Subject: Robot arm for our handling cells

We sell ready-made handling cells from a catalogue to machine shops. We now want a six-axis industrial robot arm of our own for them, 1,500 a year, each supplied with a parallel gripper.

The arm must carry 60 kg at the tool flange, with the load's centre of mass up to 150 mm in front of the flange and 100 mm off its axis. Reach is 2.05 m from the upright axis to the wrist centre. The arm has to work all the way round its foot. It must also bring its wrist to a shelf 1.2 m behind it and 0.8 m high without turning round. Moving one at a time, the three main joints need 150°/s, the next two 220°/s and the last 320°/s. It should return to a taught point within 0.1 mm.

Our tools fit ISO 9409-1-100-6-M8. The gripper handles parts 40 to 60 mm across and up to 5 kg, and must keep hold of them if power or air fails.

The arm is bolted to the floor. Its foot, with the plugs in, has to stay within 900 × 600 mm. Our crane lifts 500 kg, and the arm with its gripper must not exceed that. The shops have dust and coolant splash, and run two shifts.

The drives and the stop circuit sit in our own cabinet, which gives you 400 V motor power and 24 V. Air is at 6 bar. After an emergency stop the arm must hold still, and somebody standing at its foot must be able to free one joint at a time. After a weekend switched off, it must still know where it stands.

# The design

## What 60 kg at full stretch asks

The load's centre can lie 2.178 m from the shoulder axis, which gives 60 × 9.81 × 2.178 = 1,280 N·m. The arm's own links add about 1,700 N·m by estimate. The shoulder therefore holds about 3,000 N·m before anything moves.

At the wrist, the load's centre lies √(285² + 100²) = 302 mm from the bend axis, or 178 N·m.

## Three choices for the arm's shape

| Choice | Alternative | At the brief's limits | Decision |
|---|---|---|---|
| Elbow drive | Rod linkage from a shoulder motor | Takes 31.7 kg off the elbow and saves 280 N·m, 9% of the shoulder's load. The rear shelf needs axis 3 at −163° and work in front is near 0°; a linkage has dead centres 180° apart and loses its lever before them | Motor at the elbow |
| Lower arm | Fork round the elbow | Must clear a housing 235 mm wide, whose tail reaches about 340 mm down the lower arm when the forearm is folded back to the rear shelf | One-sided arm; standing beside the load's plane adds a twist of 589 N × 0.20 m = 118 N·m at its foot |
| Wrist drives | Motors of axes 5 and 6 in the wrist | Puts 11.8 kg about 0.96 m further out: 111 N·m more on axis 3 | Motors in the elbow housing, shafts through the forearm |

The links give 175 + 900 + √(960² + 175²) = 2,051 mm. The forearm's axis runs 175 mm above axis 3, so the three wrist motors fit above motor 3. The lowest has its underside at 102 mm and motor 3 ends at 62.5 mm. The wrist motors are 80 mm square and clear each other by 2.4 and 2.7 mm.

## Torque and speed, axis by axis

| Axis | Static need, N·m | Joint rated / peak, N·m | Motor × ratio, before losses | Speed |
|---|---|---|---|---|
| 1 | none | 1,600 / 4,000 | 15 × 135 = 2,030 | 175°/s |
| 2 | about 3,000 | 3,600 / 7,800 | 28 × 153 = 4,280 | 175°/s |
| 3 | about 1,100 | 1,500 / 3,500 | 12 × 152 = 1,820 | 175°/s |
| 4 | about 201, with the share from shafts 5 and 6 | 200 / 450 | 2.6 × 90 = 234 | 250°/s |
| 5 | about 210 | 200 / 400 | 2.6 × 94.8 = 246 | 250°/s |
| 6 | 59 | 105 / 200 | 2.6 × 64.8 = 168 | 360°/s |

Axis 6's torque also reacts on axis 5 through its bevel pair. With the tool and the bend axis level and the load off to the side, drive 5 holds 589 × (0.285 + 0.100 × 18/25) = 210 N·m. Shafts 5 and 6 in turn load axis 4. In its worst pose, with the bend axis nearly upright, it holds 173 N·m from the load and 18 and 10 from the shafts, 201 N·m in all.

Axis 1 works against inertia, about 600 kg·m² at full stretch. Its peak torque gives 6.7 rad/s², so 150°/s takes 0.4 s.

Axes 1 to 3 use bought cycloidal reducers with their own main bearings and seals. A planetary train of 153, at the usual limit of about 10 a stage, would need three stages. Twelve M12 screws hold the elbow reducer by friction: 12 × 55 kN × 0.15 × 0.044 m = 4,360 N·m, above the 3,500 N·m peak.

## A wrist driven from the elbow

The forearm tube turns in two taper roller bearings, with bores of 100 and 90 mm. The load and the links put about 8 kN on the front one. Inside the tube, a 40 mm hollow shaft drives axis 5 and a 22 mm shaft inside that drives axis 6. In the wrist each passes through a 1:1 spur pair to a 40:9 hypoid set. Axis 6 has a 25:18 bevel pair as well.

The spur meshes are set at assembly. The wrist slides on its dowels, the geared motors slide in their seats, and an eccentric bush sets the pinion of axis 4. Its 0.02 mm of backlash, at a radius of 72 mm, moves a flange bent square to the forearm by 0.04 mm.

Turning axis 4 also turns the drives of 5 and 6. At 220°/s on axes 4 and 5 together, motor 5 could need 4,256 rpm against its 4,000, so the controller must share out the speed.

## A whole turn, then a stop

A fixed stop on axis 1 would cost 9.4° each way: a 40 mm pin and a 30 mm dog meet at a radius of 215 mm. The dog therefore slides 39 mm to either side before a buffer stops it, and the pin gets 1.1° past the half turn. The pin is softer steel than the dog, so that it folds first in a full-speed crash. Axes 2 and 3 end on polyurethane buffers.

Those of axis 3 strike the side walls of the lower arm with up to 50 kN. The walls are about 21 mm thick there. Even a strip only as wide as the buffer, 50 mm, that merely rests on the arm's other two walls, 82 mm apart, then sees 50,000 × (82 / 4 − 50 / 8) / (50 × 21² / 6) = 194 N/mm²; the common grades of ductile iron yield at 250 or more. With the 8 mm of the rest of the arm the same sum gives 1,340 N/mm². The thicker walls add 1.6 kg and run on into the thick head, through which they are fed in casting.

## Cables up the middle of axis 1

Six motor cables and the tool line add up to 1,075 mm² and rise through a 54 mm opening of 2,290 mm². They are gripped in the base and clipped to the frame, so no plug takes the twist. Slack loops serve axes 2 and 3. The tool's hoses run outside.

## Pieces and how they are made

At 1,500 a year, and with closed hollows that need cores, the large pieces are sand cast. They have 1.5° of general draft and 3 mm of stock on most machined faces.

| Pieces | Material | Process |
|---|---|---|
| Base, frame, lower arm, forearm tube, tilt housing | ductile iron | sand cast, joints machined or ground |
| Arm and gear housings, wrist fork, covers | aluminium A356 | sand cast, machined |
| Motor plate, button guard | aluminium 6061-T6 | laser, drilled; plate also milled |
| Bearing support, adapter; fingers | aluminium 6061-T6 | turned; milled |
| Spur gears | 16MnCr5 | hobbed, case-hardened, ground |
| Shafts, hubs, tool flange, eccentric bush, damper pin | 42CrMo4 | turned; all but the bush then ground on their seats |
| Stop block; stop dog; clamp ring | 42CrMo4 | sand cast; milled; laser |
| Stop pin; dog strap | S355 | turned; laser |
| Cable tube, zero post; connector plate, retainers | S235 | turned; laser |
| Board plate, ring shims, harness bracket | DC01 | laser; bracket bent |
| Gaskets | NBR | die cut |
| Two circuit boards | FR4 | placed and soldered |

Motors, reducers, gearheads, hypoid and bevel sets, bearings, seals and the gripper are bought.

## Building it and opening it again

Base, frame, elbow, forearm and wrist are built as groups and joined from the floor up. The forearm group goes on before any wrist motor's pinion is in place, so no teeth meet as it slides on. The three wrist motors are the last drives to go in, from behind, and each comes out alone through the rear opening with its gearhead and pinion.

## Check against the brief

- **60 kg, offset as stated:** missed on axis 5, which must hold about 210 N·m, and just missed on axis 4, with about 201; both are rated for 200. Each needs a stronger motor or a higher ratio, and gears to suit, before release. The structure is to be load-tested.
- **Reach 2.05 m:** met, 2,051 mm.
- **All the way round:** met, ±180°.
- **Rear shelf:** met for the joints, with axis 2 at −34° and axis 3 at −163°; the slack of the harness and the tool's hose in that pose is to be tested.
- **Speeds, one joint at a time:** the motors' top speeds allow 175, 250 and 360°/s. Under full load it is to be tested: lifting at full stretch and 150°/s takes 3,000 × 2.62 = 7.9 kW on axis 2 and 2.9 kW on axis 3, from motors rated at 5.5 and 2.5 kW, so they can do it only in short bursts. Their torque curves and heating over a cycle are to be worked out first.
- **0.1 mm return:** to be tested. Approached from the other side, the first mesh of axis 1 alone can lose 0.16 / 104 / 33.86 × 2,186 = 0.10 mm at the flange. With the gripper hanging straight down, no weight holds axis 5 to one side, and the 0.06 mm of play in its hypoid mesh, at a radius of 55 mm, can lose 0.06 / 55 × 135 = 0.15 mm. Either uses up the allowance, so the controller must always bring every axis to a taught point from the same side, also while the point is being taught, which costs a little time. That rule isn't in the model yet; the buyer's cabinet has to allow it.
- **Tool flange:** met, six M8 on a 100 mm circle, with a 63 mm pilot and an 8 mm dowel.
- **Gripper:** met for size, 30 to 70 mm. At 500 N and a friction of 0.2 it holds 200 N against a part's 49 N at rest; the pull in a hard stop is still to be added. A bistable valve and a check valve keep the grip; leakage is to be tested.
- **Foot:** met, 777 × 512 mm with plugs, of 900 × 600.
- **500 kg:** not shown yet. The budget is 444 kg with the gripper; the pieces may come nearer 472 kg. Their masses must be added up, with the oil, and the castings thinned if the sum is over.
- **400 V, 24 V, 6 bar:** met; the motors are made for 400 V, the brakes and valves for 24 V, and the gripper gives its 500 N at 6 bar.
- **Dust, splash, two shifts:** to be tested; the life of bearings, gears and twisting cables is to be worked out.
- **Holding and freeing:** every motor has a spring brake, and six guarded buttons release them singly. The buttons need the 24 V to stay on after a stop, which the buyer has yet to confirm. A freed axis 2 or 3 sinks under its load, so the arm must be propped first. Holding is to be tested; the brakes' torque isn't given yet, and motor 2 needs over 3,000 / 153 = 20 N·m.
- **Position after a weekend:** a battery keeps the turn count; to be tested.
- **1,500 a year:** the processes suit it; not costed.

Weak spots that hold up the release:
- Axes 4 and 5 are rated below the torque that they must hold, so their drives have to be strengthened first.
- The wrist fork and the base may each keep a shrinkage void of about 3 cm³. Both carry the load, so the foundry puts feeders or chills at those places, which makes the castings dearer. The arm is released only when X-rays of the first castings show them sound.

Weak spots I accept:
- The stop pin is changed after a crash.
- With the tool's hoses on, axes 4 and 6 are held to half a turn each way.

design.py (build123d, millimetres) builds the pieces and their assembly, and ends with product, the parts list, where each made piece names the folder of its shop programs. Its other words: bodies: what moves as one, the first standing still; joins: how the copies of a body hold; joints: a tree, each at 0 in the pose drawn; after: joints that move first; stops: copies that meet at the end of a range; loops: pins that close a linkage; couples: gears, screws, belts and cables; followers: pushed along until they touch; cables: drawn only; order: each copy with the way it comes from, and how far; show: about six seconds of the product at work; stands: false if it is held, hung or bolted down; mounted: what a wall, door or bench holds; pushed: stays until it is moved on; yearly: how many are made in a year; spec: the ratings, loads, sizes and flows of such a product; drives: what moves each axis; tools: tool points with their payload. Part 1 of 4:

FILE: design.py
"""Six-axis industrial arm, 60 kg payload, 2.05 m reach, with a parallel gripper."""

import math
from bisect import bisect
from collections import defaultdict, namedtuple
from functools import cache
from itertools import accumulate

from build123d import *


# Machined features. way: the direction in which the feature opens.
Flat = namedtuple("Flat", "way at size stock corner", defaults=(0,))  # a milled face or pocket: its middle, its two sides, the metal above it
Bore = namedtuple("Bore", "way at d depth cored fit sealed", defaults=(0, True, False))  # a round seat from its mouth; cored: its diameter as cast; sealed: an O-ring is pushed in
Holes = namedtuple("Holes", "way spots d depth kind head", defaults=("drill", None))  # kind: drill, ream, jig ream, tap, fine; head: (d, height) of the counterbore
Slot = namedtuple("Slot", "way at depth angle")  # for a dowel that only clocks, from its mouth; angle: of the line to the pilot or dowel that locates
Groove = namedtuple("Groove", "way level path")  # milled for a 2 mm O-ring; path: its middle line, a diameter or an outline
Round = namedtuple("Round", "outside inside grooves", defaults=((), ()))  # a turned piece: steps of (d, length) from z = 0; grooves (d, z, width)
Teeth = namedtuple("Teeth", "count start width backlash")
Key = namedtuple("Key", "width length seat z")  # DIN 6885 A, on a seat of that diameter, its middle at z


def ring(radius, angles, centre=(0, 0)):
    return [(centre[0] + radius * math.cos(math.radians(a)), centre[1] + radius * math.sin(math.radians(a))) for a in angles]


def evenly(count, first=0, step=None):
    return [first + k * (step or 360 / count) for k in range(count)]


def four(u, v, centre=(0, 0)):
    return [(centre[0] + a * u, centre[1] + b * v) for a, b in ((-1, -1), (1, -1), (1, 1), (-1, 1))]


def rect(u0, u1, v0, v1, radius=0):
    return [(u0, v0, radius), (u1, v0, radius), (u1, v1, radius), (u0, v1, radius)]


def both_sides(points):
    """An outline from its right half."""
    return points + [(-u, *rest) for u, *rest in points[::-1]]


def over_and_under(points):
    """An outline from its lower half."""
    return points + [(u, -v, *rest) for u, v, *rest in points[::-1]]


def inset(points, by):
    """An anticlockwise outline, moved inward."""
    out = []
    for before, (u, v, *radius), after in zip(points[-1:] + points[:-1], points, points[1:] + points[:1]):
        a, b = (Vector(u, v) - Vector(*before[:2])).normalized(), (Vector(*after[:2]) - Vector(u, v)).normalized()
        shift = (a + b) * (by / (1 + a.dot(b)))
        out.append((u - shift.Y, v + shift.X, sum(radius) and max(sum(radius) - by * math.copysign(1, a.cross(b).Z), 2)))
    return out


def about(centre, spots):
    return [(centre[0] + u, centre[1] + v) for u, v in spots]


def heading(spot, centre=(0, 0)):
    return math.degrees(math.atan2(spot[1] - centre[1], spot[0] - centre[0]))


def length_of(steps):
    return sum(length for _, length in steps)


def on(axis, level, spots):
    """Spots (y, z), (x, z) or (x, y) on the plane across that axis."""
    return [{"X": (level, u, v), "Y": (u, level, v), "Z": (u, v, level)}[axis] for u, v in spots]


# ---- Axes
SHOULDER = (175, 495)  # axis 2: forward of axis 1, above the floor
LOWER_ARM, ELBOW_RISE, FOREARM, WRIST = 900, 175, 960, 135
POSE = A1, A2, A3, A4, A5, A6 = 5, 18, -7, 0, 80, 19
RANGES = (-180, 180), (-90, 150), (-180, 75), (-400, 400), (-125, 120), (-400, 400)
SPEEDS = 175, 175, 175, 250, 250, 360

# ---- Shop sizes and standards
STOCK = 3  # on cast faces that are machined
DRAFT = 1.5
LEAD_IN = 0.5
SEAL_LEAD, SEAL_ANGLE = 3.5, math.radians(20)  # the taper that leads an O-ring into a bore
SLIP, K6, N7, P7 = 0.04, 0.01, 0.02, 0.04  # off a spigot; on a shaft under a bearing; off the seat of a ball bearing, and of a roller bearing's cup
MILLED = 0.06  # more play at a large pilot, which an end mill circles
DOWEL_SLOT = 8 + SLIP, 10  # width and length
DIAMOND_PIN, DIAMOND = Round([(8.02, 9), (7.95, 9)]), (2, 6.5)  # shank (8 p6) and head; the head's two lands, and its width across the relief
SHIM = 0.5  # DIN 988, chosen at assembly in steps of 0.05
SHRUNK = 0.06  # interference of a pin or wheel that its fit alone holds
ZERO_MARK = 3, 1  # a drilled dimple; two stand side by side when their axis is at 0
DRILL_POINT, MARK_POINT = 140, 118
GASKET = 1.25  # as squeezed
GROOVE, CORD = (2.5, 1.6), 2  # width and depth of a milled groove, and its O-ring: squeezed by a fifth
PITCH = {3: 0.5, 4: 0.7, 5: 0.8, 6: 1, 8: 1.25, 10: 1.5, 12: 1.75, 16: 2}
FINE_PITCH = {12: 1.5, 16: 1, 20: 1, 25: 1.5, 80: 2}
CAP_HEAD = {3: (5.5, 2.5), 4: (7, 3), 5: (8.5, 4), 6: (10, 5), 8: (13, 6), 10: (16, 8), 12: (18, 10), 16: (24, 14)}  # ISO 4762: head, key
KEYWAY = {5: (5, 3, 2.3), 6: (6, 3.5, 2.8), 8: (7, 4, 3.3), 10: (8, 5, 3.3)}  # DIN 6885: key height, depth in the shaft, depth in the hub
SPLINE = 6, 18, 22, 5  # ISO 14: splines, inner and outer diameter, width
MODULE, PRESSURE = 2, math.radians(20)  # all spur gears
BACKLASH, INPUT_BACKLASH = 0.01, 0.08  # off each gear: of the wrist, whose meshes are all set at assembly; ahead of reducer 1

# ---- Base, about the foot of axis 1
BASE_TOP, BOX_BACK, BOX_TOP = 120, -275, 172
BASE_DRUM = [(0, -STOCK), (228, -STOCK), (225, 102, 25), (182, BASE_TOP + STOCK), (0, BASE_TOP + STOCK)]
BASE_ROOM = [(0, -10), (219, -10), (216, 88, 25), (147, 88, 5), (146, 130), (0, 130)]
BASE_BOX = [(-STOCK, -150, 152), (92, -153, 150), (112, -184, 149.5), (134, -186, 149), (BOX_TOP + STOCK, -190, 110)]  # z, front, half width
FEET = [(0, 300, 275, 150), (120, 270, 246, 112), (240, 270, 246, 112)]  # angle, toe, bolt circle, height of the ribs
FOOT_HALF, FOOT_TOP, RIB = 52, 32, 13
FLOOR_BOLTS = [ring(math.hypot(r, 19), [a + math.degrees(math.atan2(side, r))])[0] for a, _, r, _ in FEET for side in (-19, 19)]  # M16
CASE_1_SCREWS = ring(163, evenly(20, 9))
CASE_1_DOWEL = ring(163, [90])
BASE_COVER_SCREWS = [(-134, 18), (134, 18), (128, 124), (-128, 124)]
BOARD_PLATE_SCREWS = four(110, 16, (0, 88))
# The frame's pin shoves a dog along a pocket, so that axis 1 keeps its whole turn, and onto a buffer beyond each end. In a crash at full speed
# (3.2 kJ) the soft pin then folds, at 65 to 90 kN and for up to 4 kJ, and is changed; dog, strap and pocket bear half as much again
DOG_X, DOG_FOOT, DOG_NOSE, DOG_TRAVEL, BUFFER_1 = -223, (50, 70, 36), (38, 30, 21), 39, (38, 30, 32)
DOG_PLAY, STRAP_SCREWS = 0.5, [(-262, y) for y in evenly(4, -39, 26)]
DOG_FLOOR = BOX_TOP - DOG_FOOT[2] - DOG_PLAY
DOG_POCKET = Flat("+Z", (DOG_X, 0, DOG_FLOOR), (DOG_FOOT[0] + 2 * DOG_PLAY, DOG_FOOT[1] + 2 * (DOG_TRAVEL + BUFFER_1[1])), BOX_TOP - DOG_FLOOR + 1, 6)
BASE_DRAIN, OIL_WAY = (0, 228, 98), 8  # from the foot of reducer 1
EARTH_SCREW = (-128, 60)
ZERO_POST_AT = (245, 44)
BASE_CUTS = [
    Flat("-Z", (10, 0, 0), (600, 520), 6),
    Bore("+Z", (0, 0, BASE_TOP + 6), 368, 6, 290, False),
    Flat("+Z", (-235, 0, BOX_TOP), (110, 240), 6),
    Flat("-X", (BOX_BACK, 0, 86), (310, 184), 6),
    Bore("+Z", (0, 0, BASE_TOP), 300 + MILLED, 34, 290),
    Holes("+Z", on("Z", BASE_TOP, CASE_1_SCREWS), 12, 23, "tap"),
    Slot("+Z", *on("Z", BASE_TOP, CASE_1_DOWEL), 10, heading(*CASE_1_DOWEL)),
    Holes("+Z", on("Z", FOOT_TOP - 2, FLOOR_BOLTS), 18.5, 31, head=(32, 4)),
    DOG_POCKET,
    Holes("+Z", [(DOG_X, 55, DOG_FLOOR)], 8, 14),  # drains it
    Holes("+Z", on("Z", BOX_TOP, STRAP_SCREWS), 12, 23, "tap"),
    Holes("+Z", on("Z", BOX_TOP, [ZERO_POST_AT]), 8, 16, "tap", (32, 4)),
    Holes("-X", on("X", BOX_BACK, BASE_COVER_SCREWS), 8, 17, "tap"),
    Holes("-X", on("X", BOX_BACK, BOARD_PLATE_SCREWS), 5, 11, "tap"),
    Holes("-X", on("X", BOX_BACK, [EARTH_SCREW]), 6, 12, "tap"),
    Flat("+Y", BASE_DRAIN, (44, 40), 6),
    Holes("+Y", [BASE_DRAIN], 12, 16, "fine"),
    Holes("+Y", [BASE_DRAIN], OIL_WAY, 79),
]

COVER_FACE, COVER_BACK, COVER_TOP, COVER_WALL = BOX_BACK - GASKET, -373, 168, 18
BASE_COVER_RIM = both_sides([(150, 2, 6), (148, 133, 12), (109, 173, 6)])
BASE_COVER_ROOM = both_sides([(123, 9, 6), (123, 29, 6), (143, 29, 6), (141, 113, 6), (118, 113, 6), (118, 148, 6), (106, 160, 6)])
CONNECTOR_WINDOW = rect(-92, 92, 38, 118, 10)
CONNECTOR_PLATE_SCREWS = [(y, z) for y in (-102, 0, 102) for z in (28, 128)]
BUTTONS = [(x, y) for x in (-315, -345) for y in (10, 45, 80)]
GUARD_SCREWS = [(-330, 27.5), (-330, 62.5)]
VALVE_AT, VALVE_SCREWS = (-330, -70), [(-11, 13), (11, 13)]
BASE_COVER_CUTS = [
    Flat("+X", (COVER_FACE, 0, 88), (310, 184), 6),
    Flat("-X", (COVER_BACK, 0, 88), (310, 184), 6),
    Flat("+Z", (-325, 0, COVER_TOP), (110, 240), 8),
    Holes("+X", on("X", COVER_FACE, BASE_COVER_SCREWS), 9, 70),
    Holes("-X", on("X", COVER_BACK + 10, BASE_COVER_SCREWS), 9, 20, head=(15, 10)),
    Holes("-X", on("X", COVER_BACK, CONNECTOR_PLATE_SCREWS), 5, 12, "tap"),
    Holes("+Z", on("Z", COVER_TOP, BUTTONS), 16, 16, "fine"),
    Holes("+Z", on("Z", COVER_TOP, about(VALVE_AT, VALVE_SCREWS) + GUARD_SCREWS), 4, 10, "tap"),
]

# ---- Turning frame, about the foot of axis 1
FRAME_SEAT, FRAME_TOP = 200, 285
CABLE_BORE = 70  # through reducer 1 and the frame
TEETH_1 = 26, 104  # pinion, centre gear
MOTOR_1_AT = (-MODULE * sum(TEETH_1) / 2, 0)
REDUCER_2_SEAT, MOTOR_2_SEAT = -95, 35
FRAME_DRUM = [(0, 193), (166, 193), (178, 230, 20), (176, 274, 26), (120, 285, 60), (0, 289)]
FRAME_BOSS = [(0, -98), (152, -98), (154.5, 0), (153, 7, 6), (102, 31, 8), (100, 38), (0, 38)]
FRAME_NECK = [(244, 40, 254, -92, 82, 3.5), (300, 50, 256, -82, 72, 3.5), (360, 56, 260, -76, 60, 3.5), (412, 50, 266, -78, 30, 3.5), (470, 40, 280, -82, 6, 3.5)]
MOTOR_1_PAD = [(-140, 204, 12), (-56, 204, 12), (-56, 296, 10), (-207, 296, 10), (-207, 254, 25)]
LIFTING_LUG = [(28, 505, 10), (150, 632, 10), (88, 656, 22), (56, 640, 14), (48, 608, 10), (14, 588, 18)]
LUG_POCKET = [(58, 609, 4), (90, 630, 4), (84, 644, 6), (63, 634, 6)]
FRAME_LEDGE = [(70, 360, 6), (70, 404, 6), (22, 396, 8), (22, 376, 8)]
GEAR_ROOM_1 = [(0, 185), (109, 185), (109, 238, 4), (134, 238, 6), (137, 209, 6), (159, 209, 6), (163, 238, 10), (161, 263, 12), (110, 273, 30), (CABLE_BORE / 2 - STOCK, 273, 2), (CABLE_BORE / 2 - STOCK, 300), (0, 300)]
GEAR_ROOM_2 = [(0, -105), (124, -105), (124, -62, 4), (142, -54, 8), (142, -6, 12), (51, 8, 5), (51, 45), (0, 45)]
CARRIER_1_SCREWS, CARRIER_1_DOWEL = ring(123, evenly(14, -143, 22)), ring(123, [0])
CASE_2_SCREWS, CASE_2_DOWEL = ring(138, evenly(16, 11.25)), ring(138, [0])
LARGE_MOTOR_SCREWS, LARGE_SPIGOT = ring(165 / 2, evenly(4, 45)), 130  # IEC 60072 flange FF165
STOP_PIN_AT, STOP_SOCKET = (215, 0, 248), (40, 60)
DAMPER_2_AT, DAMPER_BOSS, DAMPER_SOCKET = ring(189, [240], SHOULDER)[0], -94, (60, 80)  # the lower arm meets it beyond each end of axis 2
FRAME_PAD = 281
FRAME_CLIPS = on("Z", FRAME_PAD, [(-28, -129), (24, -129)])  # tool line, harness
MOTOR_CLIPS = {"-X": (24, -5, 386), "+Y": (120, 66, 318)}  # the cables of motors 1 and 2
FRAME_MARK = (250.6, ZERO_POST_AT[1], 250)  # over the zero post
# Oil plugs, DIN 908 M12 x 1.5: axis 1 is filled from the top up to the side plug and drained in the base; axis 2 is filled at the front and drained at the far side
FRAME_PLUGS = {"+Z": (30, 110, FRAME_PAD), "-Y": (0, -174, 251), "+X": (SHOULDER[0] + 151, -32, SHOULDER[1]), "+Y": (SHOULDER[0] + 82, 15, SHOULDER[1] - 98)}
FRAME_CUTS = [
    Flat("-Z", (0, 0, FRAME_SEAT - 4), (340, 340), 6),
    Flat("+Z", (-131, 0, FRAME_TOP), (170, 240), 13, 10),
    Flat("+Z", (0, -128, FRAME_PAD), (200, 44), 7),
    Flat("-X", MOTOR_CLIPS["-X"], (32, 30), 4),
    Flat("-Y", (SHOULDER[0], REDUCER_2_SEAT, SHOULDER[1]), (320, 320), 6),
    Flat("+Y", (SHOULDER[0], MOTOR_2_SEAT, SHOULDER[1] + 8), (220, 200), 6),
    Bore("-Z", (0, 0, FRAME_SEAT - 4), 272 + MILLED, 4, 214),
    Bore("+Z", (*MOTOR_1_AT, FRAME_TOP), LARGE_SPIGOT + MILLED, 6, 100),
    Bore("-Z", (0, 0, 273), CABLE_BORE, 17, 60, sealed=True),
    Bore("-Y", on("Y", REDUCER_2_SEAT, [SHOULDER])[0], 254 + MILLED, 37, 246, sealed=True),
    Bore("+Y", on("Y", MOTOR_2_SEAT, [SHOULDER])[0], LARGE_SPIGOT + MILLED, 6, 100),
    Bore("-Y", on("Y", DAMPER_BOSS, [DAMPER_2_AT])[0], *DAMPER_SOCKET),
    Holes("-Z", on("Z", FRAME_SEAT, CARRIER_1_SCREWS), 12, 23, "tap"),
    Slot("-Z", *on("Z", FRAME_SEAT, CARRIER_1_DOWEL), 10, heading(*CARRIER_1_DOWEL)),
    Bore("-Z", (*STOP_PIN_AT[:2], STOP_PIN_AT[2] - 5), STOP_SOCKET[0] + 12, 5, 32, False),
    Bore("-Z", STOP_PIN_AT, *STOP_SOCKET),
    Holes("+Z", on("Z", FRAME_TOP, about(MOTOR_1_AT, LARGE_MOTOR_SCREWS)), 10, 19, "tap"),
    Holes("+Z", FRAME_CLIPS, 6, 12, "tap"),
    Holes("-X", [MOTOR_CLIPS["-X"]], 6, 12, "tap"),
    Holes("+Y", [MOTOR_CLIPS["+Y"]], 6, 12, "tap", (50, 8)),
    Holes("+X", [FRAME_MARK], ZERO_MARK[0], 3),
    Holes("-Y", on("Y", REDUCER_2_SEAT, about(SHOULDER, CASE_2_SCREWS)), 12, 25, "tap"),
    Slot("-Y", *on("Y", REDUCER_2_SEAT, about(SHOULDER, CASE_2_DOWEL)), 10, heading(*CASE_2_DOWEL)),
    Holes("+Y", on("Y", MOTOR_2_SEAT, about(SHOULDER, LARGE_MOTOR_SCREWS)), 10, 19, "tap"),
    *[Holes(way, [at], 12, 24, "fine", (22, 19)) for way, at in FRAME_PLUGS.items()],
]

# ---- Lower arm, about axis 2
ARM_FOOT, ARM_HEAD, ARM_PARTING, ARM_WALL = -140, -117, -155, 8  # y of its two joint faces and of its widest line
ELBOW = (0, LOWER_ARM)
ARM_ROWS = [(-126, -124, 124, -258, -143, (2.8, 4)), (20, -124, 124, -260, -143, (2.8, 4)), (170, -118, 118, -254, -138, (2.8, 4)), (300, -109, 109, -243, -128, (2.8, 4)),
            (550, -100, 100, -224, -121, (2.8, 4)), (790, -93, 93, -208, -120, (2.8, 4)), (880, -95, 95, -204, -120, (2.8, 4)), (996, -95, 95, -202, -120, (2.8, 4))]
ARM_FOOT_HUB = [(0, -137), (130, -137), (131, ARM_PARTING), (129, -196, 10), (0, -196)]
ARM_HEAD_HUB = [(0, -114), (102, -114), (103.5, ARM_PARTING), (103, -162, 4), (0, -162)]
ARM_FLOOR = -171  # y of the foot's plate, inside
ARM_RECESSES = [((0, 0), 82, 115, ARM_FLOOR, -194, 168, 204), (ELBOW, 76, 96, -138, -160, -22, 224)]  # centre, radii, floor, rim, first angle, sweep
ARM_WINDOWS = [(92, 62, 28, ARM_FLOOR), (822, 56, 27, -138)]  # z, half axes, floor
# The foot's plate runs out to both side walls and rises along them, behind the places that meet the damper, then tapers off
ARM_WEB_ROWS = [(0, ARM_FLOOR, -200), (125, ARM_FLOOR, -200), (185, -141, -144)]  # z, y of its middle and of its edges
ARM_WEB_FLAT, ARM_WEB_EDGE, ARM_WEB_BLEND = 85, 130, 20  # half widths, and the radius between flat and slope
ARM_CHEEK = [(104, 590), (104, 880), (72, 880), (72, 690, 40)]  # x, z: thickens each side wall where a buffer of axis 3 strikes it, and runs on into the head
ARM_FOOT_SCREWS, ARM_FOOT_DOWEL = ring(98, evenly(9, 180, 22.5) + evenly(3, 67.5, 22.5)), ring(98, [30])
ARM_HEAD_SCREWS, ARM_HEAD_DOWEL = ring(86, evenly(15, -15, 15) + evenly(3, 255, 15)), ring(86, [315])
ARM_FOOT_SEATS, ARM_HEAD_SEATS = -168, -135
HOSE_CLIPS = [(14, -258, 170), (14, -237, 440), (14, -216, 740)]
HARNESS_CLIPS = [(38, -262, 35), (56, -208, 792)]
ARM_PADS = [(side * 52, y, z) for y, z in ((-252, 200), (-229, 490)) for side in (-1, 1)]  # tapped bosses for the user's equipment
ARM_STUDS = [(-126, ARM_PARTING, 380), (-118, ARM_PARTING, 625)]  # likewise, on its back
ARM_CUTS = [
    Flat("+Y", (0, ARM_FOOT, 0), (266, 266), 4),
    Flat("+Y", (0, ARM_HEAD, LOWER_ARM), (210, 210), 4),
    Bore("+Y", (0, ARM_FOOT, 0), 222 + MILLED, 3),
    Bore("+Y", (0, ARM_HEAD, LOWER_ARM), 150 + MILLED, 4),
    Holes("+Y", on("Y", ARM_FOOT - 3, ARM_FOOT_DOWEL), 8, 11, "jig ream"),
    Holes("+Y", on("Y", ARM_HEAD, about(ELBOW, ARM_HEAD_DOWEL)), 8, 11, "jig ream"),
    Holes("-Y", on("Y", ARM_FOOT_SEATS, ARM_FOOT_SCREWS), 17.5, 27, head=(26, 6)),
    Holes("-Y", on("Y", ARM_HEAD_SEATS, about(ELBOW, ARM_HEAD_SCREWS)), 9, 19, head=(15, 6)),
    Holes("-Y", HOSE_CLIPS + HARNESS_CLIPS, 6, 16, "tap", (32, 6)),
    Holes("-Y", ARM_PADS, 8, 16, "tap"),
    Holes("-X", ARM_STUDS, 8, 16, "tap"),
    Holes("+X", [(130.5, ARM_FOOT - 6, 0)], *ZERO_MARK),
]

# ---- Arm housing, gear housing and rear cover, about axis 3
HOUSING_BACK, HOUSING_FRONT, NEAR_SIDE, FAR_SIDE, TAIL = -118, 133, -95, 140, -181
MOTOR_PLATE = 12  # a plate and a gear housing of their own let the mill reach the seats
GEAR_FACE, GEAR_FLOOR, NOSE = HOUSING_FRONT + MOTOR_PLATE, 229, 360
REDUCER_3_SEAT, MOTOR_3_SEAT = -25, 20
TUBE_AXIS = (0, ELBOW_RISE)
ELBOW_TEETH = {4: (20, 72), 5: (22, 67), 6: (20, 42)}  # pinion, wheel; each pinion passes clear of the wheels behind its own
MOTOR_ANGLES = {4: -21, 5: 34, 6: 98}  # round the forearm's axis
MOTOR_SPOTS = {axis: ring(MODULE * sum(ELBOW_TEETH[axis]) / 2, [angle], TUBE_AXIS)[0] for axis, angle in MOTOR_ANGLES.items()}


def housing_section(near=NEAR_SIDE, top=325, far=FAR_SIDE, bottom=73, soft=1):
    return [(0, bottom - 3, 150), (far - 22, bottom, 10 * soft), (far, bottom + 22, 10 * soft), (far, top - 44, 16 * soft), (far - 42, top - 2.5, 16 * soft),
            (0, top, 150), (near + 28, top - 1.7, 14 * soft), (near, top - 30, 14 * soft), (near, bottom, 10 * soft)]


def nose_section(radius):
    """A circle with as many arcs as the housing's section has corners."""
    sides = [-91.5, -88.5, -45, 0, 45, 88.5, 91.5, 135, 180, 268.5]
    return [(*ring(radius / math.cos(math.radians(b - a) / 2), [(a + b) / 2], TUBE_AXIS)[0], radius - 3) for a, b in zip(sides, sides[1:])]


HOUSING_SECTIONS = [(HOUSING_BACK - STOCK, housing_section(-57, 319)), (-45, housing_section()), (HOUSING_FRONT + STOCK, housing_section())]
HOUSING_TAIL = [(-52, -76, -80), (-26, -74, -111), (0, -72, -112), (98, -75, -109), (134, -76, -72)]  # y, front, bottom
HOUSING_BOSS = [(0, -96.5), (111, -96.5, 5), (114, 0), (112, 14, 10), (0, 14)]
MOTOR_WINDOW = [(42, 99, 10), (131, 99, 18), (131, 190, 10), (117, 200, 6), (117, 283, 18), (-54, 283, 14), (-54, 188, 10), (-25, 150, 10), (20, 150, 10)]
TAIL_WINDOW = [(25, -84, 12), (108, -84, 30), (108, 98, 6), (129, 99, 10), (129, 186, 6), (117, 194, 4), (117, 280, 14), (-51, 280, 10), (-51, 192, 8), (-30, 186, 6),
               (-30, 118, 12), (25, 118, 10)]  # each wrist motor comes out through it with its gearhead and pinion
GEAR_HOUSING_SCREWS, GEAR_HOUSING_SCALLOPS = [(-74, 262), (-80, 104), (58, 86), (118, 91), (126, 228), (62, 304)], (180, 270, 315, 0, 90)
GEAR_HOUSING_NOTCH = rect(-130, -63.5, 251.5, 350, 9.5)  # the first screw stands in an open corner
GEAR_HOUSING_DOWELS = LOCATING_DOWEL, CLOCKING_DOWEL = [(-66, 290), (22, 85)]
GEAR_HOUSING_SEATS = 185
REAR_COVER_SCREWS = [(-35, 292), (-43, 170), (-37, 36), (-37, -60), (50, -97), (120, -40), (123, 82), (129, 250), (35, 304)]
REAR_COVER_SCALLOPS = 135, 180, 180, 180, 270, 0, 0, 0, 90
EQUIPMENT_PADS = on("Y", NEAR_SIDE - 3, four(66, 32, (28, 250)))
CARRIER_3_SCREWS, CARRIER_3_DOWEL = ring(44, evenly(12, 15)), ring(56, [30])
MOTOR_3_SCREWS, MOTOR_3_SPIGOT = ring(145 / 2, evenly(4, 45)), 110  # servo flange, circle of 145
# Beyond each end of axis 3 the lower arm meets a buffer on a steel block. Either takes the 520 J of the loaded arm at full speed in 24 mm, with 50 kN
BUFFER_3, BUFFER_STUD = (50, 50), (10, 15)
STOP_SEAT, STOP_FOOT, STOP_END, STOP_FACE, STOP_SOLE = -90, (NEAR_SIDE - 3, -116), -179, 146, 112
STOP_OUTLINE = [(44, STOP_SOLE - STOCK, 10), (199, STOP_SOLE - STOCK, 4), (199, 162, 10), (156, 203, 10), (44, 203, 10)]
STOP_HEAD = [(STOP_FOOT[1] + 2, [(STOP_FACE - 4, STOP_SOLE - 2.5, 3), (198, STOP_SOLE - 2.5, 4), (198, 161, 10), (156, 201, 8), (STOP_FACE - 4, 201, 3)]),
             (STOP_END, [(STOP_FACE - 2, STOP_SOLE - 1.2, 3), (196, STOP_SOLE - 1.2, 4), (196, 140, 10), (170, 165, 8), (STOP_FACE - 2, 165, 3)])]
STOP_SCREWS, STOP_DOWELS, STOP_DOWEL = [(61, 128), (61, 157), (61, 186), (96, 157)], [(108, 129), (108, 185)], (20, 40)
STOP_SCREW_SEATS, STOP_DOWEL_SEAT = STOP_SEAT - 13, 26
BUFFERS_3 = {"-X": (STOP_FACE, -153, 139), "-Z": (171, -153, STOP_SOLE)}
STOP_BLOCK_CUTS = [
    Flat("+Y", (88, STOP_SEAT, 156), (96, 102), STOCK + 1),
    Flat("-X", (STOP_FACE, STOP_FOOT[1] - 35, 156), (70, 102), 5),
    Flat("-Z", (122, -133, STOP_SOLE), (162, 98), 5),
    *[Bore("+Y", spot, STOP_DOWEL[0] + SLIP / 2, 15) for spot in on("Y", STOP_SEAT, STOP_DOWELS)],
    Holes("-Y", on("Y", STOP_SCREW_SEATS, STOP_SCREWS), 13, 14, head=(20, 15)),
    *[Holes(way, [at], BUFFER_STUD[0], BUFFER_STUD[1] + 3, "tap") for way, at in BUFFERS_3.items()],
]
KNEE = [(80, 16), (109, 16), (106, 62, 40), (HOUSING_FRONT + 1, 73), (HOUSING_FRONT + 1, 90), (80, 90)]  # blends the boss into the front wall
# Axis 3 is drained and filled at the lower plug, until oil stands at the front one with the upper arm level; both ways open above the clamp ring
HOUSING_PLUGS, DRAIN_3 = {"+X": (115, 8, 0), "-Z": (0, 8, -115)}, [(0, -57)]
HARNESS_BUSH_AT, HARNESS_BUSH = (84, 36, 66.3), (38, 30)  # hole, bore
HOUSING_CUTS = [
    Flat("+X", (HOUSING_FRONT, 22, 198), (250, 266), 6),
    Flat("-X", (HOUSING_BACK, 41, 104), (210, 444), 6),
    Flat("+Y", (0, MOTOR_3_SEAT, 0), (132, 132), 4, 10),
    Bore("-Y", (0, REDUCER_3_SEAT - 3, 0), 140 + MILLED, 3, 44),
    Bore("+Y", (0, MOTOR_3_SEAT, 0), MOTOR_3_SPIGOT + MILLED, 20, 44),
    Holes("+Y", on("Y", 0, CARRIER_3_SCREWS), 13, 27),
    Holes("+Y", on("Y", MOTOR_3_SEAT, MOTOR_3_SCREWS), 8, 19, "tap"),
    Holes("-Y", on("Y", REDUCER_3_SEAT, CARRIER_3_DOWEL), 8, 10, "ream"),
    Holes("+X", on("X", HOUSING_FRONT, GEAR_HOUSING_SCREWS), 10, 22, "tap"),
    Holes("+X", on("X", HOUSING_FRONT, GEAR_HOUSING_DOWELS), 8, 10, "ream"),
    Holes("-X", on("X", HOUSING_BACK, REAR_COVER_SCREWS), 6, 14, "tap"),
    Holes("-Y", EQUIPMENT_PADS, 8, 12, "tap"),
    Flat("-Y", (98, STOP_SEAT, 157), (116, 98), 7, 10),
    *[Bore("-Y", spot, STOP_DOWEL[0] - N7, STOP_DOWEL_SEAT) for spot in on("Y", STOP_SEAT, STOP_DOWELS)],
    Holes("-Y", on("Y", STOP_SEAT, STOP_SCREWS), 12, 25, "tap"),
    Holes("-Y", on("Y", REDUCER_3_SEAT, DRAIN_3), OIL_WAY, 35),
    *[cut for way, at in HOUSING_PLUGS.items() for cut in (Flat(way, at, (38, 38), 5, 10), Holes(way, [at], 12, 16, "fine"), Holes(way, [at], OIL_WAY, 62))],
    Holes("-Z", [HARNESS_BUSH_AT], HARNESS_BUSH[0], 18),
    Holes("+X", [(111.5, -86, 0)], *ZERO_MARK),
]

GEAR_HOUSING_SECTIONS = [(GEAR_FACE - STOCK, housing_section()), (198, housing_section(-93.8, 323.5, 138.5, 74.5)), (240, housing_section(-92.8, 300, 128, 77, 3)), (286, nose_section(91.7))]
NOSE_PROFILE = [(0, 280), (91, 280), (86, NOSE + STOCK, 5), (0, NOSE + STOCK)]
CHIN = 80  # the pad under the nose
BRACKET_SCREWS, TOOL_BOX_SCREWS = [(262, -12), (262, 12)], [(300, 0), (332, 0)]
GEAR_PLUGS, NOSE_SEATS = {"+Y": (172, 135, 150), "-Z": (170, 0, 75)}, (19, 38)  # filler and drain
# The tip of pinion 4 runs in an eccentric bush. Two set screws bear from outside on a flat of its tail: they turn it, 0.02 of backlash to a turn of each, and lock it
ECCENTRIC_SEAT, ECCENTRICITY, ECCENTRIC_TAIL, ECCENTRIC_FLAT, MESH_SCREW = (36, 28), 0.3, 9, 10, (6, 20)
ECCENTRIC_AT = (GEAR_FLOOR, *ring(ECCENTRICITY, [MOTOR_ANGLES[4] + 90], MOTOR_SPOTS[4])[0])
MESH_SCREWS = [(GEAR_FLOOR + ECCENTRIC_SEAT[1] - ECCENTRIC_TAIL / 2, ECCENTRIC_AT[2] + side * 9) for side in (-1, 1)]
GEAR_HOUSING_CUTS = [
    Flat("-X", (GEAR_FACE, 22, 198), (250, 266), 6),
    Flat("+X", (NOSE, *TUBE_AXIS), (180, 180), 6),
    Flat("-Z", (298, 10, CHIN), (108, 230), 8),
    Bore("-X", (GEAR_FLOOR, *TUBE_AXIS), 125 - P7, NOSE_SEATS[0], 108),
    Bore("-X", ECCENTRIC_AT, *ECCENTRIC_SEAT),
    Bore("+X", (NOSE, *TUBE_AXIS), 140 - P7, NOSE_SEATS[1], 108),
    Holes("-X", [(GEAR_FACE, *LOCATING_DOWEL)], 8, 21, "ream"),
    Slot("-X", (GEAR_FACE, *CLOCKING_DOWEL), 20, heading(*GEAR_HOUSING_DOWELS)),
    Holes("+X", on("X", GEAR_HOUSING_SEATS, GEAR_HOUSING_SCREWS), 11, 41, head=(18, 3)),
    Holes("-Z", on("Z", CHIN, BRACKET_SCREWS + TOOL_BOX_SCREWS), 6, 13.5, "tap"),
    *[Holes(way, [at], 12, 20, "fine", (22, 6)) for way, at in GEAR_PLUGS.items()],
    Holes("+Y", on("Y", 114, MESH_SCREWS), MESH_SCREW[0], 18, "tap", (10, 12)),
    Holes("+Z", [(NOSE - 8, 0, ELBOW_RISE + 87)], *ZERO_MARK),
]

REAR_COVER_FACE, REAR_COVER_SEATS = HOUSING_BACK - GASKET, -131
REAR_COVER_RIM = [(-26, -111, 16), (98, -109, 16), (134, -72, 16), (134, 60, 16), (140, 92, 16), (140, 275, 16), (98, 317, 16), (-29, 317, 16), (-58, 289, 16), (-58, 92, 16), (-52, 60, 16), (-52, -80, 16)]
REAR_COVER_CROWN = [(40, -88, 16), (96, -88, 16), (122, -60, 16), (122, 60, 16), (125, 92, 16), (125, 212, 16), (98, 242, 16), (40, 242, 16), (15, 215, 16), (15, 92, 16), (18, 60, 16), (18, -62, 16)]
REAR_COVER_POCKET = rect(-100, -25, 152, 188, 5)  # round the second screw
REAR_COVER_CUTS = [
    Flat("+X", (REAR_COVER_FACE, 41, 104), (210, 444), 6),
    Holes("-X", on("X", REAR_COVER_SEATS, REAR_COVER_SCREWS), 6.6, 12.5, head=(13, 3)),
]

# ---- Forearm tube, about the foot of the common normal of axes 3 and 4
TUBE_END, COLLAR, WRIST_JOINT = 185, NOSE + 2, 720
TUBE_SKIN = [(0, TUBE_END - STOCK), (46, TUBE_END - STOCK), (54, 320), (54, 338), (64, 344), (64, COLLAR - 5), (85, COLLAR - STOCK), (84, 378, 14), (59, 415, 40), (47, 700), (0, 700)]
TUBE_ROOM = [(0, 170), (26, 170), (26, 215, 10), (37, 260, 20), (40, 350, 20), (49, 410, 30), (39, 665, 10), (26, 685, 6), (26, 735), (0, 735)]
TUBE_FLARE = [(655, -44, 44, -44, 44, 2), (676, -54, 54, -50, 50, 2.2), (692, -84, 84, -62, 62, 3), (706, -105, 105, -70, 70, 4.2), (WRIST_JOINT + STOCK, -109, 109, -72, 72, 4.6)]
TUBE_JOURNAL = [(80, 20), (85 + SHRUNK, 19), (90 + 2 * K6, 26), (96, 70), (100 + 2 * K6, 27), (120, 15)]  # nut, wheel, rear bearing, waist, front bearing, seal
TUBE_KEY, TUBE_BORE, TUBE_SEATS = Key(8, 18, 85, 214.5), 62 + SLIP, (14.5, 28)  # the key only clocks wheel 4, which is shrunk on and clamped
WRIST_SCREWS, WRIST_DOWELS = both_sides([(38, -60), (48, 59)]), [(0, 64), (0, -64)]
WRIST_SCREW_SEATS = WRIST_JOINT - 16
TUBE_POCKETS = [Flat("+Y" if y > 0 else "-Y", (WRIST_SCREW_SEATS - 18, y - math.copysign(9, y), math.copysign(66, z)), (36, 46), 70, 8) for y, z in WRIST_SCREWS]
TUBE_HOLES = [Holes("+X", on("X", WRIST_JOINT, WRIST_SCREWS), 11, 17), Holes("+X", on("X", WRIST_JOINT, WRIST_DOWELS), 8, 10, "jig ream"), Holes("+Z", [(COLLAR + 6, 0, 84.5)], *ZERO_MARK)]

# ---- Wrist fork, covers and tilt housing, about the wrist centre
FORK_BACK, FORK_SIDE, FORK_SLOT, TILT_SIDE = WRIST_JOINT - FOREARM, 106, 35.5, 33.5
WRIST_TEETH, SIDE_ANGLE = 32, 15  # the two side shafts lie that far below the forearm's axis
SIDE_SHAFT, HYPOID_OFFSET = ring(MODULE * WRIST_TEETH, [SIDE_ANGLE])[0]
SIDE_SPOTS = {5: (SIDE_SHAFT, -HYPOID_OFFSET), 6: (-SIDE_SHAFT, -HYPOID_OFFSET)}
DOWEL_SLOT_DEPTH = 11  # the wrist is slid up on its dowels to set both spur meshes
GEAR_POCKET_FLOOR, NEEDLES_AT, CHAMBER, CHAMBER_FLOOR, SEAL_BORE = -178, 70, 133, 44, 130
SIDE_BEARING = (20, 47, 20.6)  # 3204
PINION_CORE, PINION_ROOM = 32, (38, -52)  # as cast; as bored round the pinion's teeth, on into the chamber
WRIST_SEAL = Groove("-X", FORK_BACK, both_sides([(12, -55, 30), (36, -48, 14), (51, -57, 38), (102, -57, 39), (102, 7, 39), (13, 55, 45)]))  # round the gear pockets
FORK_OUTLINE = over_and_under([(FORK_BACK - 6, -73, 7), (-72, -71, 40), (-10, -81, 79), (81, -81, 80)])
FORK_THROAT = over_and_under([(-79, -20, 30), (-86, -46, 10), (-127, -59, 10), (-150, -95), (95, -95)])
FORK_POCKET = [(-169, 16, 8), (-78, 14, 8), (-62, 60, 8), (-169, 60, 8)]
WRIST_COVER_OUTLINE = over_and_under([(FORK_BACK + 6, -68, 26), (-72, -67, 40), (-10, -78, 76), (78, -78, 77)])
WRIST_COVER_SCREWS = ring(71.5, evenly(6, 30)) + [(-208, -50), (-208, 50)]
WRIST_COVER_SEATS, WRIST_COVER_SPIGOT = FORK_SIDE + 6, CHAMBER - SLIP - MILLED
RETAINER_SCREWS = ring(29.5, evenly(4, 45))
SIDE_SHOULDER = GEAR_POCKET_FLOOR + SIDE_BEARING[2] + SHIM
FORK_CUTS = [
    *[cut for way, s in (("+Y", 1), ("-Y", -1)) for cut in (
        Flat(way, (-85, s * FORK_SIDE, 0), (340, 170), 6),
        Bore(way, (0, s * FORK_SIDE, 0), CHAMBER, FORK_SIDE - CHAMBER_FLOOR, 122),
        Bore(way, (0, s * CHAMBER_FLOOR, 0), SEAL_BORE, 10, 122, False),
        Holes(way, on("Y", s * FORK_SIDE, WRIST_COVER_SCREWS), 5, 12, "tap"))],
    Flat("-X", (FORK_BACK, 0, 0), (2 * FORK_SIDE + 12, 152), 7),
    WRIST_SEAL,
    Bore("-X", (FORK_BACK, 0, 0), 100, GEAR_POCKET_FLOOR - FORK_BACK, 36, False),
    *[cut for spot in SIDE_SPOTS.values() for cut in (
        Bore("-X", (FORK_BACK, *spot), 71, GEAR_POCKET_FLOOR - FORK_BACK, PINION_CORE, False),
        Bore("-X", (GEAR_POCKET_FLOOR, *spot), SIDE_BEARING[1], SIDE_SHOULDER - GEAR_POCKET_FLOOR, PINION_CORE),
        Bore("-X", (SIDE_SHOULDER, *spot), 43, -SIDE_SHOULDER - NEEDLES_AT - 21, PINION_CORE, False),
        Bore("-X", (-NEEDLES_AT - 21, *spot), 42 - P7, 21, PINION_CORE),
        Bore("-X", (-NEEDLES_AT, *spot), PINION_ROOM[0], NEEDLES_AT + PINION_ROOM[1], PINION_CORE, False))],
    *[Flat("-X", (FORK_BACK + DOWEL_SLOT_DEPTH, *spot), DOWEL_SLOT, DOWEL_SLOT_DEPTH, 3) for spot in WRIST_DOWELS],
    Holes("-X", on("X", FORK_BACK, WRIST_SCREWS), 10, 22, "tap"),
    Holes("-X", on("X", GEAR_POCKET_FLOOR, [s for spot in SIDE_SPOTS.values() for s in about(spot, RETAINER_SCREWS)]), 5, 14, "tap"),
    Holes("+Z", [(0, FORK_SLOT + 6, 80.3)], *ZERO_MARK),
]
BEND_BEARING_BACK, WRIST_PLUG, WRIST_CLIP = FORK_SIDE + 8, (0, FORK_SIDE + 21, 0), (-164, FORK_SIDE + 16, 0)
WRIST_COVER_CUTS = [
    Flat("-Y", (0, FORK_SIDE - 5, 0), (140, 140), 4),
    Bore("-Y", (0, FORK_SIDE - 5, 0), 55, BEND_BEARING_BACK + SHIM - FORK_SIDE + 5),  # H7: the cup comes out for its shim
    Bore("-Y", (0, BEND_BEARING_BACK + SHIM, 0), 48, 1.5, 0, False),
    Holes("+Y", on("Y", WRIST_COVER_SEATS, WRIST_COVER_SCREWS), 5.5, 7, head=(10, 8)),
    Holes("+Y", [WRIST_PLUG], 12, 15, "fine", (22, 4)),
    Holes("+Y", [WRIST_CLIP], 6, 12, "tap", (26, 3)),
]
TILT_NOSE, TILT_TAIL, TILT_BORE, TILT_SEATS = 86, -70, 80, (27, 25)
TILT_BARREL = [(0, -34), (35.5, -34, 3), (42, -26, 3), (42, 6, 3), (0, 6)]  # room for the bevel wheel
TILT_OUTLINE = over_and_under([(-74, -74, 73), (20, -74, 73), (TILT_NOSE + STOCK + 1, -32, 4)])
HUB_SCREWS = ring(46, [a + turn for turn in (0, 180) for a in (33, 71, 109, 147)])
HUB_SEAL = 103  # under each hub's flange, outside its screws
TILT_CUTS = [
    *[cut for way, s in (("+Y", 1), ("-Y", -1)) for cut in (
        Flat(way, (8, s * TILT_SIDE, 0), (170, 152), 4),
        Groove(way, s * TILT_SIDE, HUB_SEAL),
        Holes(way, on("Y", s * TILT_SIDE, HUB_SCREWS), 6, 14, "tap"))],
    Bore("+Y", (0, TILT_SIDE, 0), TILT_BORE, 2 * TILT_SIDE + 0.5, 70),
    Flat("+X", (TILT_NOSE, 0, 0), (74, 80), 5),
    Bore("+X", (TILT_NOSE, 0, 0), 55 - P7, TILT_SEATS[1]),
    Bore("+X", (TILT_NOSE - TILT_SEATS[1], 0, 0), 50, 31, 0, False),
    Flat("-X", (TILT_TAIL, 0, 0), (74, 60), 5),
    Bore("-X", (TILT_TAIL, 0, 0), 47 - P7, TILT_SEATS[0]),
    Bore("-X", (TILT_TAIL + TILT_SEATS[0], 0, 0), 42, 11, 0, False),
    Holes("+Z", [(0, TILT_SIDE - 6, 73.3)], *ZERO_MARK),
    Holes("+Z", [(TILT_NOSE - 6, 0, 39.5)], ZERO_MARK[0], 3),
]

# ---- Motors, gearheads and reducers, along z from the face that is screwed on
Servo = namedtuple("Servo", "side length flange spigot holes screw shaft key gland grams rating")
Reducer = namedtuple("Reducer", "case carrier input starts ratio grams")
GLAND = 8  # how far a motor's M23 plug stands out
WRIST_MOTOR_SCREWS = ring(90 / 2, evenly(4, 45))
SERVOS = {
    "Motor 1": Servo(142, 335, 14, LARGE_SPIGOT, LARGE_MOTOR_SCREWS, 10, [(35, 10), (28, 48)], Key(8, 32, 28, 34), ("+X", (71, 0, -310)), 20000, "15 N m, 3.5 kW, up to 4000 rpm, 11 A"),
    "Motor 2": Servo(155, 290, 14, LARGE_SPIGOT, LARGE_MOTOR_SCREWS, 10, [(40, 10), (32, 48)], Key(10, 36, 32, 34), ("-Y", (0, -77.5, -265)), 26000, "28 N m, 5.5 kW, up to 4500 rpm, 20 A"),
    "Motor 3": Servo(125, 260, 14, MOTOR_3_SPIGOT, MOTOR_3_SCREWS, 8, [(30, 10), (24, 40)], Key(8, 32, 24, 30), ("+X", (62.5, 0, -80)), 13700, "12 N m, 2.5 kW, up to 4500 rpm, 9 A"),
    "Wrist motor": Servo(80, 150, 10, 70, WRIST_MOTOR_SCREWS, 6, [(25, 5), (19, 30)], Key(6, 20, 19, 20), ("-Z", (0, 0, -150)), 3400, "2.6 N m, 0.9 kW, up to 4000 rpm, 2.5 A"),
}
RUN = 0.1  # between the parts of a unit that turn in each other
GEARHEAD_RATIOS, GEARHEAD_LENGTH, GEARHEAD_SPIGOT = {4: 25, 5: 7, 6: 5}, 70, 50
GEARHEAD_SHAFTS, GEARHEAD_SHOULDER, GEARHEAD_KEY = {4: 26, 5: 44, 6: 24}, 5, Key(6, 20, 20, 17)  # that of axis 4 is splined
GEARHEAD_FLOAT = 1  # in the plate: a gearhead is slid into mesh before its screws are tightened
REDUCERS = {
    1: Reducer(Round([(300 - SLIP, 35), (350, 20), (300, 52)], [(272 + RUN, 20), (264 + RUN, 65), (272 + RUN, 22)]),
               Round([(272 - SLIP, 25 - RUN), (264, 65 + 2 * RUN), (272 - SLIP, 30 - RUN)], [(CABLE_BORE, 90 - RUN), (96 + RUN, 10 + 2 * RUN), (90 + RUN, 20 - RUN)]),
               Round([(96, 10), (90, 29), (MODULE * (TEETH_1[1] + 2), 20)], [(CABLE_BORE + 4, 59)]), (-35, -40, 50), 33.86, (21000, 31000, 4000)),
    2: Reducer(Round([(254 - SLIP, 60), (296, 25), (250, 13)], [(222 + RUN, 15), (210 + RUN, 60), (222 + RUN, 23)], [(249.2, -14, 4)]),
               Round([(222 - SLIP, 25 - RUN), (210, 60 + 2 * RUN), (222 - SLIP, 33 - RUN)], [(48 + RUN, 30 - RUN), (54 + RUN, 20 + 2 * RUN), (0, 68 - RUN)]),
               Round([(48, 80), (54, 20)], [(32, 50), (0, 50)]), (-60, -70, -120), 153, (14000, 27000, 1000)),
    3: Reducer(Round([(184, 67), (204, 18), (150 - SLIP, 3)], [(140 + RUN, 23), (132 + RUN, 40), (140 + RUN, 16), (0, 9)]),
               Round([(140 - SLIP, 30 - RUN), (132, 40 + 2 * RUN), (140 - SLIP, 15 - RUN)], [(38 + RUN, 25 - RUN), (44 + RUN, 15 + 2 * RUN), (0, 45 - RUN)]),
               Round([(38, 60), (44, 15)], [(24, 42), (0, 33)]), (7, 0, -35), 152, (8500, 9000, 500)),
}
CENTRE_GEAR_TEETH = Teeth(TEETH_1[1], 89, 20, INPUT_BACKLASH)
CASE_FLANGES = {1: 20, 2: 25}
CASE_HOLES = {1: Holes("+Y", [(0, 150, BASE_DRAIN[2] - BASE_TOP)], OIL_WAY, 15), 2: Holes("+X", [(125, 0, 32)], *ZERO_MARK), 3: Holes("+X", [(102, 0, 82)], *ZERO_MARK)}
CARRIER_1_FACE, CARRIER_2_FACE, CASE_3_FACE = FRAME_SEAT - BASE_TOP, REDUCER_2_SEAT - ARM_FOOT + 3, REDUCER_3_SEAT - ARM_HEAD

O_RINGS = {"reducer 1": (222, 2), "reducer 2": (249, 3), "reducer 3": (128, 3), f"spigot {LARGE_SPIGOT}": (132, 2), f"spigot {MOTOR_3_SPIGOT}": (116, 2), "tube": (CABLE_BORE - 5, 3), "gearhead": (60, 2),
           "hub": (HUB_SEAL - CORD, CORD)}

# ---- Spur gears and shafts
Gear = namedtuple("Gear", "blank teeth keyway holes")
SET_SCREW, CHIP_ROOM = (5, 6), 11  # chip room: of a blind bore, beyond its splines


def spur(count, width, bore, keyway, before=(), after=(), screw=0, blind=0, backlash=BACKLASH):
    """before, after: the hub's steps on each side of the teeth; keyway: its width, or None for splines; screw: where a set screw stands."""
    outside = [*before, (MODULE * (count + 2), width), *after]
    hub = [*before, *after][0][0] / 2
    return Gear(Round(outside, [(bore, blind), (0, length_of(outside) - blind)] if blind else [(bore, length_of(outside))]), Teeth(count, length_of(before), width, backlash), keyway,
                [Holes("-X", [(-hub, 0, screw)], SET_SCREW[0], hub - bore / 2 + 2, "tap")] if screw else [])


PINIONS = {
    1: spur(TEETH_1[0], 22, 28, 8, [(44, 45)], screw=22, backlash=INPUT_BACKLASH),
    4: spur(ELBOW_TEETH[4][0], 24, SPLINE[1], None, [(34, 62)], [(24, 4), (20 - K6, 17)], 13, 38),
    5: spur(ELBOW_TEETH[5][0], 18, 20, 6, [(32, 27)], screw=12),
    6: spur(ELBOW_TEETH[6][0], 14, 20, 6, [(32, 10)], screw=5),
}
PULLER_HOLES = Holes("-Z", on("Z", 0, ring(59, evenly(3, 60))), 8, 24, "tap")  # a puller draws wheel 4 off the tube by them; then its key lifts out
WHEELS = {4: spur(ELBOW_TEETH[4][1], 21, 85, 8, after=[(108, 2)])._replace(holes=[PULLER_HOLES]),
          5: spur(ELBOW_TEETH[5][1], 16, 35, 6, after=[(46, 3)]), 6: spur(ELBOW_TEETH[6][1], 12, 17 + SLIP, 5, [(21, 1.5), (28, 3.5)])}
WHEEL_AT = {4: 201, 5: 166, 6: 143}
BEND_GEAR, TURN_GEAR, SIDE_GEAR = spur(WRIST_TEETH, 16, 35 + SLIP, 6, [(45, 32)]), spur(WRIST_TEETH, 16, 17 - N7, 5, [(21, 2)]), spur(WRIST_TEETH, 16, 20, 6, [(30, 10)], [(30, 28)])
BEND_GEAR_AT, TURN_GEAR_AT = 706, 754
CIRCLIPS = {17: (1, 16.2, 1.1), 35: (1.5, 33, 1.6)}  # DIN 471: thickness, groove, its width
SHAFT_AT = {5: 161, 6: 136}
SHAFTS = {5: Round([(35 - SLIP, 24), (35 + K6, 14), (40, 493), (35 + K6, 52)], [(26, 4.5), (24, 578.5)], [(CIRCLIPS[35][1], 3.4, CIRCLIPS[35][2])]),
          6: Round([(17 + K6, 24), (20, 8), (22, 576), (17 + K6, 32)], grooves=[(CIRCLIPS[17][1], 636, CIRCLIPS[17][2])])}
SHAFT_KEYS = {5: (Key(6, 18, 35, 14.5), Key(6, 32, 35, 565)), 6: (Key(5, 16, 17, 15.5), Key(5, 16, 17, 627))}
ECCENTRIC_BUSH = Round([(ECCENTRIC_SEAT[0] - SLIP, ECCENTRIC_SEAT[1])], [(22, 17), (0, ECCENTRIC_SEAT[1] - 17)])
ECCENTRIC_CUTS = [Bore("-Z", (*ring(ECCENTRICITY, [MOTOR_ANGLES[4] - 90])[0], 0), 26 - P7, 16, 22),  # the needles' seat
                  Flat("+Z", (ECCENTRIC_FLAT + 11, 0, ECCENTRIC_SEAT[1] - ECCENTRIC_TAIL), (22, 64), ECCENTRIC_TAIL, 8)]

# ---- Wrist gearing, each gear along z from the wrist's centre
Hypoid = namedtuple("Hypoid", "count mate module helix pressure")  # a cylindrical pinion; the ring's teeth are generated from it
HYPOID = Hypoid(9, 40, 2.4, math.radians(44), math.radians(22.5))
HYPOID_RATIO, HYPOID_PITCH = HYPOID.mate / HYPOID.count, HYPOID.count * HYPOID.module / 2 / math.cos(HYPOID.helix)
HYPOID_BASE = HYPOID_PITCH * math.cos(math.atan(math.tan(HYPOID.pressure) / math.cos(HYPOID.helix)))
PINION_FACE, RING_FACE, RING_CREST, RING_WEB = (43, 66), (46, 64.5), 75, (78, 88)
RING_SCREWS, RING_BORE, RING_SEAT = ring(30, evenly(10)), 40, 76
SIDE_GEAR_END = length_of(SIDE_GEAR.blank.outside) - GEAR_POCKET_FLOOR
PINION_SHANK = [(25, 2), (35 - K6, 24), (28, 86 - SIDE_BEARING[2]), (20 + K6, SIDE_BEARING[2] + 52), (20, 9)]  # neck, needles, waist, bearing and gear, nut
SIDE_KEY, FLANGE_KEY = Key(6, 45, 20, 204), Key(8, 45, 28, 47.5)
Bevel = namedtuple("Bevel", "count mate module width shift")
CROSS_PINION, BEVEL_WHEEL = Bevel(18, 25, 3, 15, 0.1), Bevel(25, 18, 3, 15, -0.1)
BEVEL_WHEEL_ENDS, CROSS_SPLINES = (-6, 43 - SHIM), 34
CAGE_ROOM = 9  # from a ring gear's back to its bearing's cone: the screws' heads stay 3 clear of the cage
HUB_AT, CROSS_BEARING_AT, RING_HUB_AT, HUB_SEATS = TILT_SIDE - 3, 48, 63, 6.3
BEND_HUB = Round([(TILT_BORE - SLIP, 3), (110, 9.5), (RING_SEAT, 34.5), (RING_BORE - SLIP, 10.5 + CAGE_ROOM), (30 + 2 * K6, 17)], [(73, 6.5), (62, 4.5), (44, 20), (0, 43.5 + CAGE_ROOM)])
CROSS_CARRIER = Round([*BEND_HUB.outside[:2], (72, 4.5), (66, 1.5), (60 + K6, 12)], [*BEND_HUB.inside[:2], (41, 6.5), (47 - P7, 13)])
RING_HUB = Round([(33, 3), (RING_SEAT, 11.5), *BEND_HUB.outside[3:]], [(SPLINE[1], 42 + CAGE_ROOM)])
BEARING_SUPPORT = Round([(CHAMBER + 2 * P7, 15)], [(74, 5), (78 + SLIP, 10)])  # carries the tilt housing beside the ring gear of axis 6
PINION_NOTCH = Flat("+Z", (-60, -HYPOID_OFFSET, -0.5), (36, 42), 15.5, 5)
HUB_HOLES = Holes("+Z", on("Z", HUB_SEATS, HUB_SCREWS), 6.6, 4, head=(11, 6.5))
BEND_HUB_HOLES, RING_HUB_HOLES = (Holes("+Z", on("Z", length_of(hub.outside[:-2]), RING_SCREWS), 6, 14, "tap") for hub in (BEND_HUB, RING_HUB))

# ---- Bearings (bore, outside, width) and lip seals
STOCK_BEARINGS = {"6903": (17, 30, 7), "6003": (17, 35, 10)}
TAPER_BEARINGS = {"32005": (25, 47, 15), "32006": (30, 55, 17), "32907": (35, 55, 14), "32918": (90, 125, 23), "32920": (100, 140, 25)}
NEEDLE_BEARINGS = {"HK2016": (20, 26, 16), "HK3520": (35, 42, 20)}
BEARINGS = {**STOCK_BEARINGS, **TAPER_BEARINGS, **NEEDLE_BEARINGS, "6007": (35, 62, 14), "61812": (60, 78, 10), "3204": SIDE_BEARING}
SEALS = {"Forearm seal": (120, 140, 12), "Tilt seal": (110, SEAL_BORE, 8), "Flange seal": (40, 55, 7), "Shaft 5 seal": (45, 62, 8), "Shaft 6 seal": (20, 26, 4)}
LOCKNUTS = {"KM16": (80, 105, 15), "KM5": (25, 38, 7), "KM4": (20, 32, 6)}
SHIMS = {25: (35, SHIM), 28: (34, SHIM), 37: (47, SHIM), 45: (55, SHIM), 90: (110, 1)}  # bore: outside, thickness
WASHER = 6.4, 12, 1.6  # ISO 7089 M6

# ---- Tool flange to ISO 9409-1-100-6-M8, adapter and gripper
TOOL_FLANGE = Round([(25, 7), (25 + K6, 16), (FLANGE_KEY.seat - SLIP, 48.5), (34, 54.5), (35 + 2 * K6, 14), (40, 13), (64, 37), (125, 10)], [(0, 194), (63, 6)])
FLANGE_LENGTH = length_of(TOOL_FLANGE.outside)
FLANGE_SCREWS, FLANGE_DOWEL = ring(50, evenly(6)), ring(50, [90])
FLANGE_HOLES = [Holes("+Z", on("Z", FLANGE_LENGTH, FLANGE_SCREWS), 8, 13, "tap"), Bore("+Z", *on("Z", FLANGE_LENGTH, FLANGE_DOWEL), 8, 9)]  # the dowel's seat is blind, so that the tool shuts it in
FLANGE_MARK = Holes("+Y", [(0, TOOL_FLANGE.outside[-2][0] / 2, length_of(TOOL_FLANGE.outside[:-2]) + 5)], *ZERO_MARK)  # on its neck, beside the tilt housing's
ADAPTER_SPIGOT, ADAPTER_LENGTH, ADAPTER_SEATS, GRIPPER_SCREWS = 5, 92, 17, four(26, 26)
ADAPTER = Round([(63 - SLIP, ADAPTER_SPIGOT), (119, ADAPTER_LENGTH - ADAPTER_SPIGOT)], [(50, ADAPTER_LENGTH)])
ADAPTER_HOLES = [Holes("+Z", on("Z", ADAPTER_SEATS, FLANGE_SCREWS), 9, 12.5, head=(15, ADAPTER_LENGTH - ADAPTER_SEATS)), Holes("+Z", on("Z", ADAPTER_LENGTH, GRIPPER_SCREWS), 6, 15, "tap"),
                 Holes("-Z", on("Z", ADAPTER_SPIGOT, FLANGE_DOWEL), 8, 11, "ream")]
GRIPPER_HALF, GRIPPER_LENGTH, GRIPPER_SEATS = 47, 113, 48
CHECK_VALVE_AT, CHECK_VALVE_HEIGHT = (GRIPPER_HALF, 0, 22), 14  # on the gripper's far side
CHECK_VALVE_PORTS, CHECK_VALVE_SCREWS = [(-8, 0), (8, 0)], [(-22, 0), (22, 0)]
JAW_AT, JAW_HALF, JAW_TRAVEL = (27, 0, GRIPPER_LENGTH + 2), 12, (-14, 6)
JAW_SECTION = both_sides([(16, -20), (16, -10), (12, -10), (12, 0)])
FINGER, FINGER_HALF = [(-JAW_HALF, 0), (JAW_HALF, 0), (JAW_HALF, 71, 3), (2, 71, 1), (2, 8, 4.5), (-JAW_HALF, 8)], 15
FINGER_SCREWS = [(-7, -6), (-7, 6)]
FINGER_HOLES = Holes("+Z", on("Z", 8, FINGER_SCREWS), 5.5, 9)

# ---- Cable tube, stops and dampers
CABLE_TUBE = Round([(CABLE_BORE + 26, 5), (CABLE_BORE - SLIP, 212)], [(60, 217)], [(CABLE_BORE - 4.8, z, 4) for z in (73, 204)])
TUBE_BUSH = 54, 68, 5, 12  # bore, lip, its height, shank: the cables bear on plastic at both mouths
CABLE_TUBE_SCREWS = ring(CABLE_BORE / 2 + 7, evenly(3))
CABLE_TUBE_HOLES = Holes("-Z", on("Z", 0, CABLE_TUBE_SCREWS), 6.6, 6)
STOP_PIN, ZERO_POST = Round([(STOP_SOCKET[0] + SHRUNK, STOP_SOCKET[1] + 73)]), Round([(22, 46)], [(9, 36), (15, 10)])
DOG_CUTS = [*[Flat("+Z", (0, side * (DOG_NOSE[1] / 2 + 16), DOG_FOOT[2]), (76, 32), DOG_NOSE[2], 10) for side in (-1, 1)],
            Flat("+Z", (DOG_FOOT[0] / 2 - DOG_NOSE[0] - 11, 0, DOG_FOOT[2]), (22, 60), DOG_NOSE[2], 10)]  # its shoulders; the step under the strap
DAMPER_SLEEVE = Round([(76, 45)], [(56, 45)])
DAMPER_PIN = Round([(DAMPER_SOCKET[0] + SHRUNK, DAMPER_SOCKET[1] + 45), (56 - SLIP, 45)])
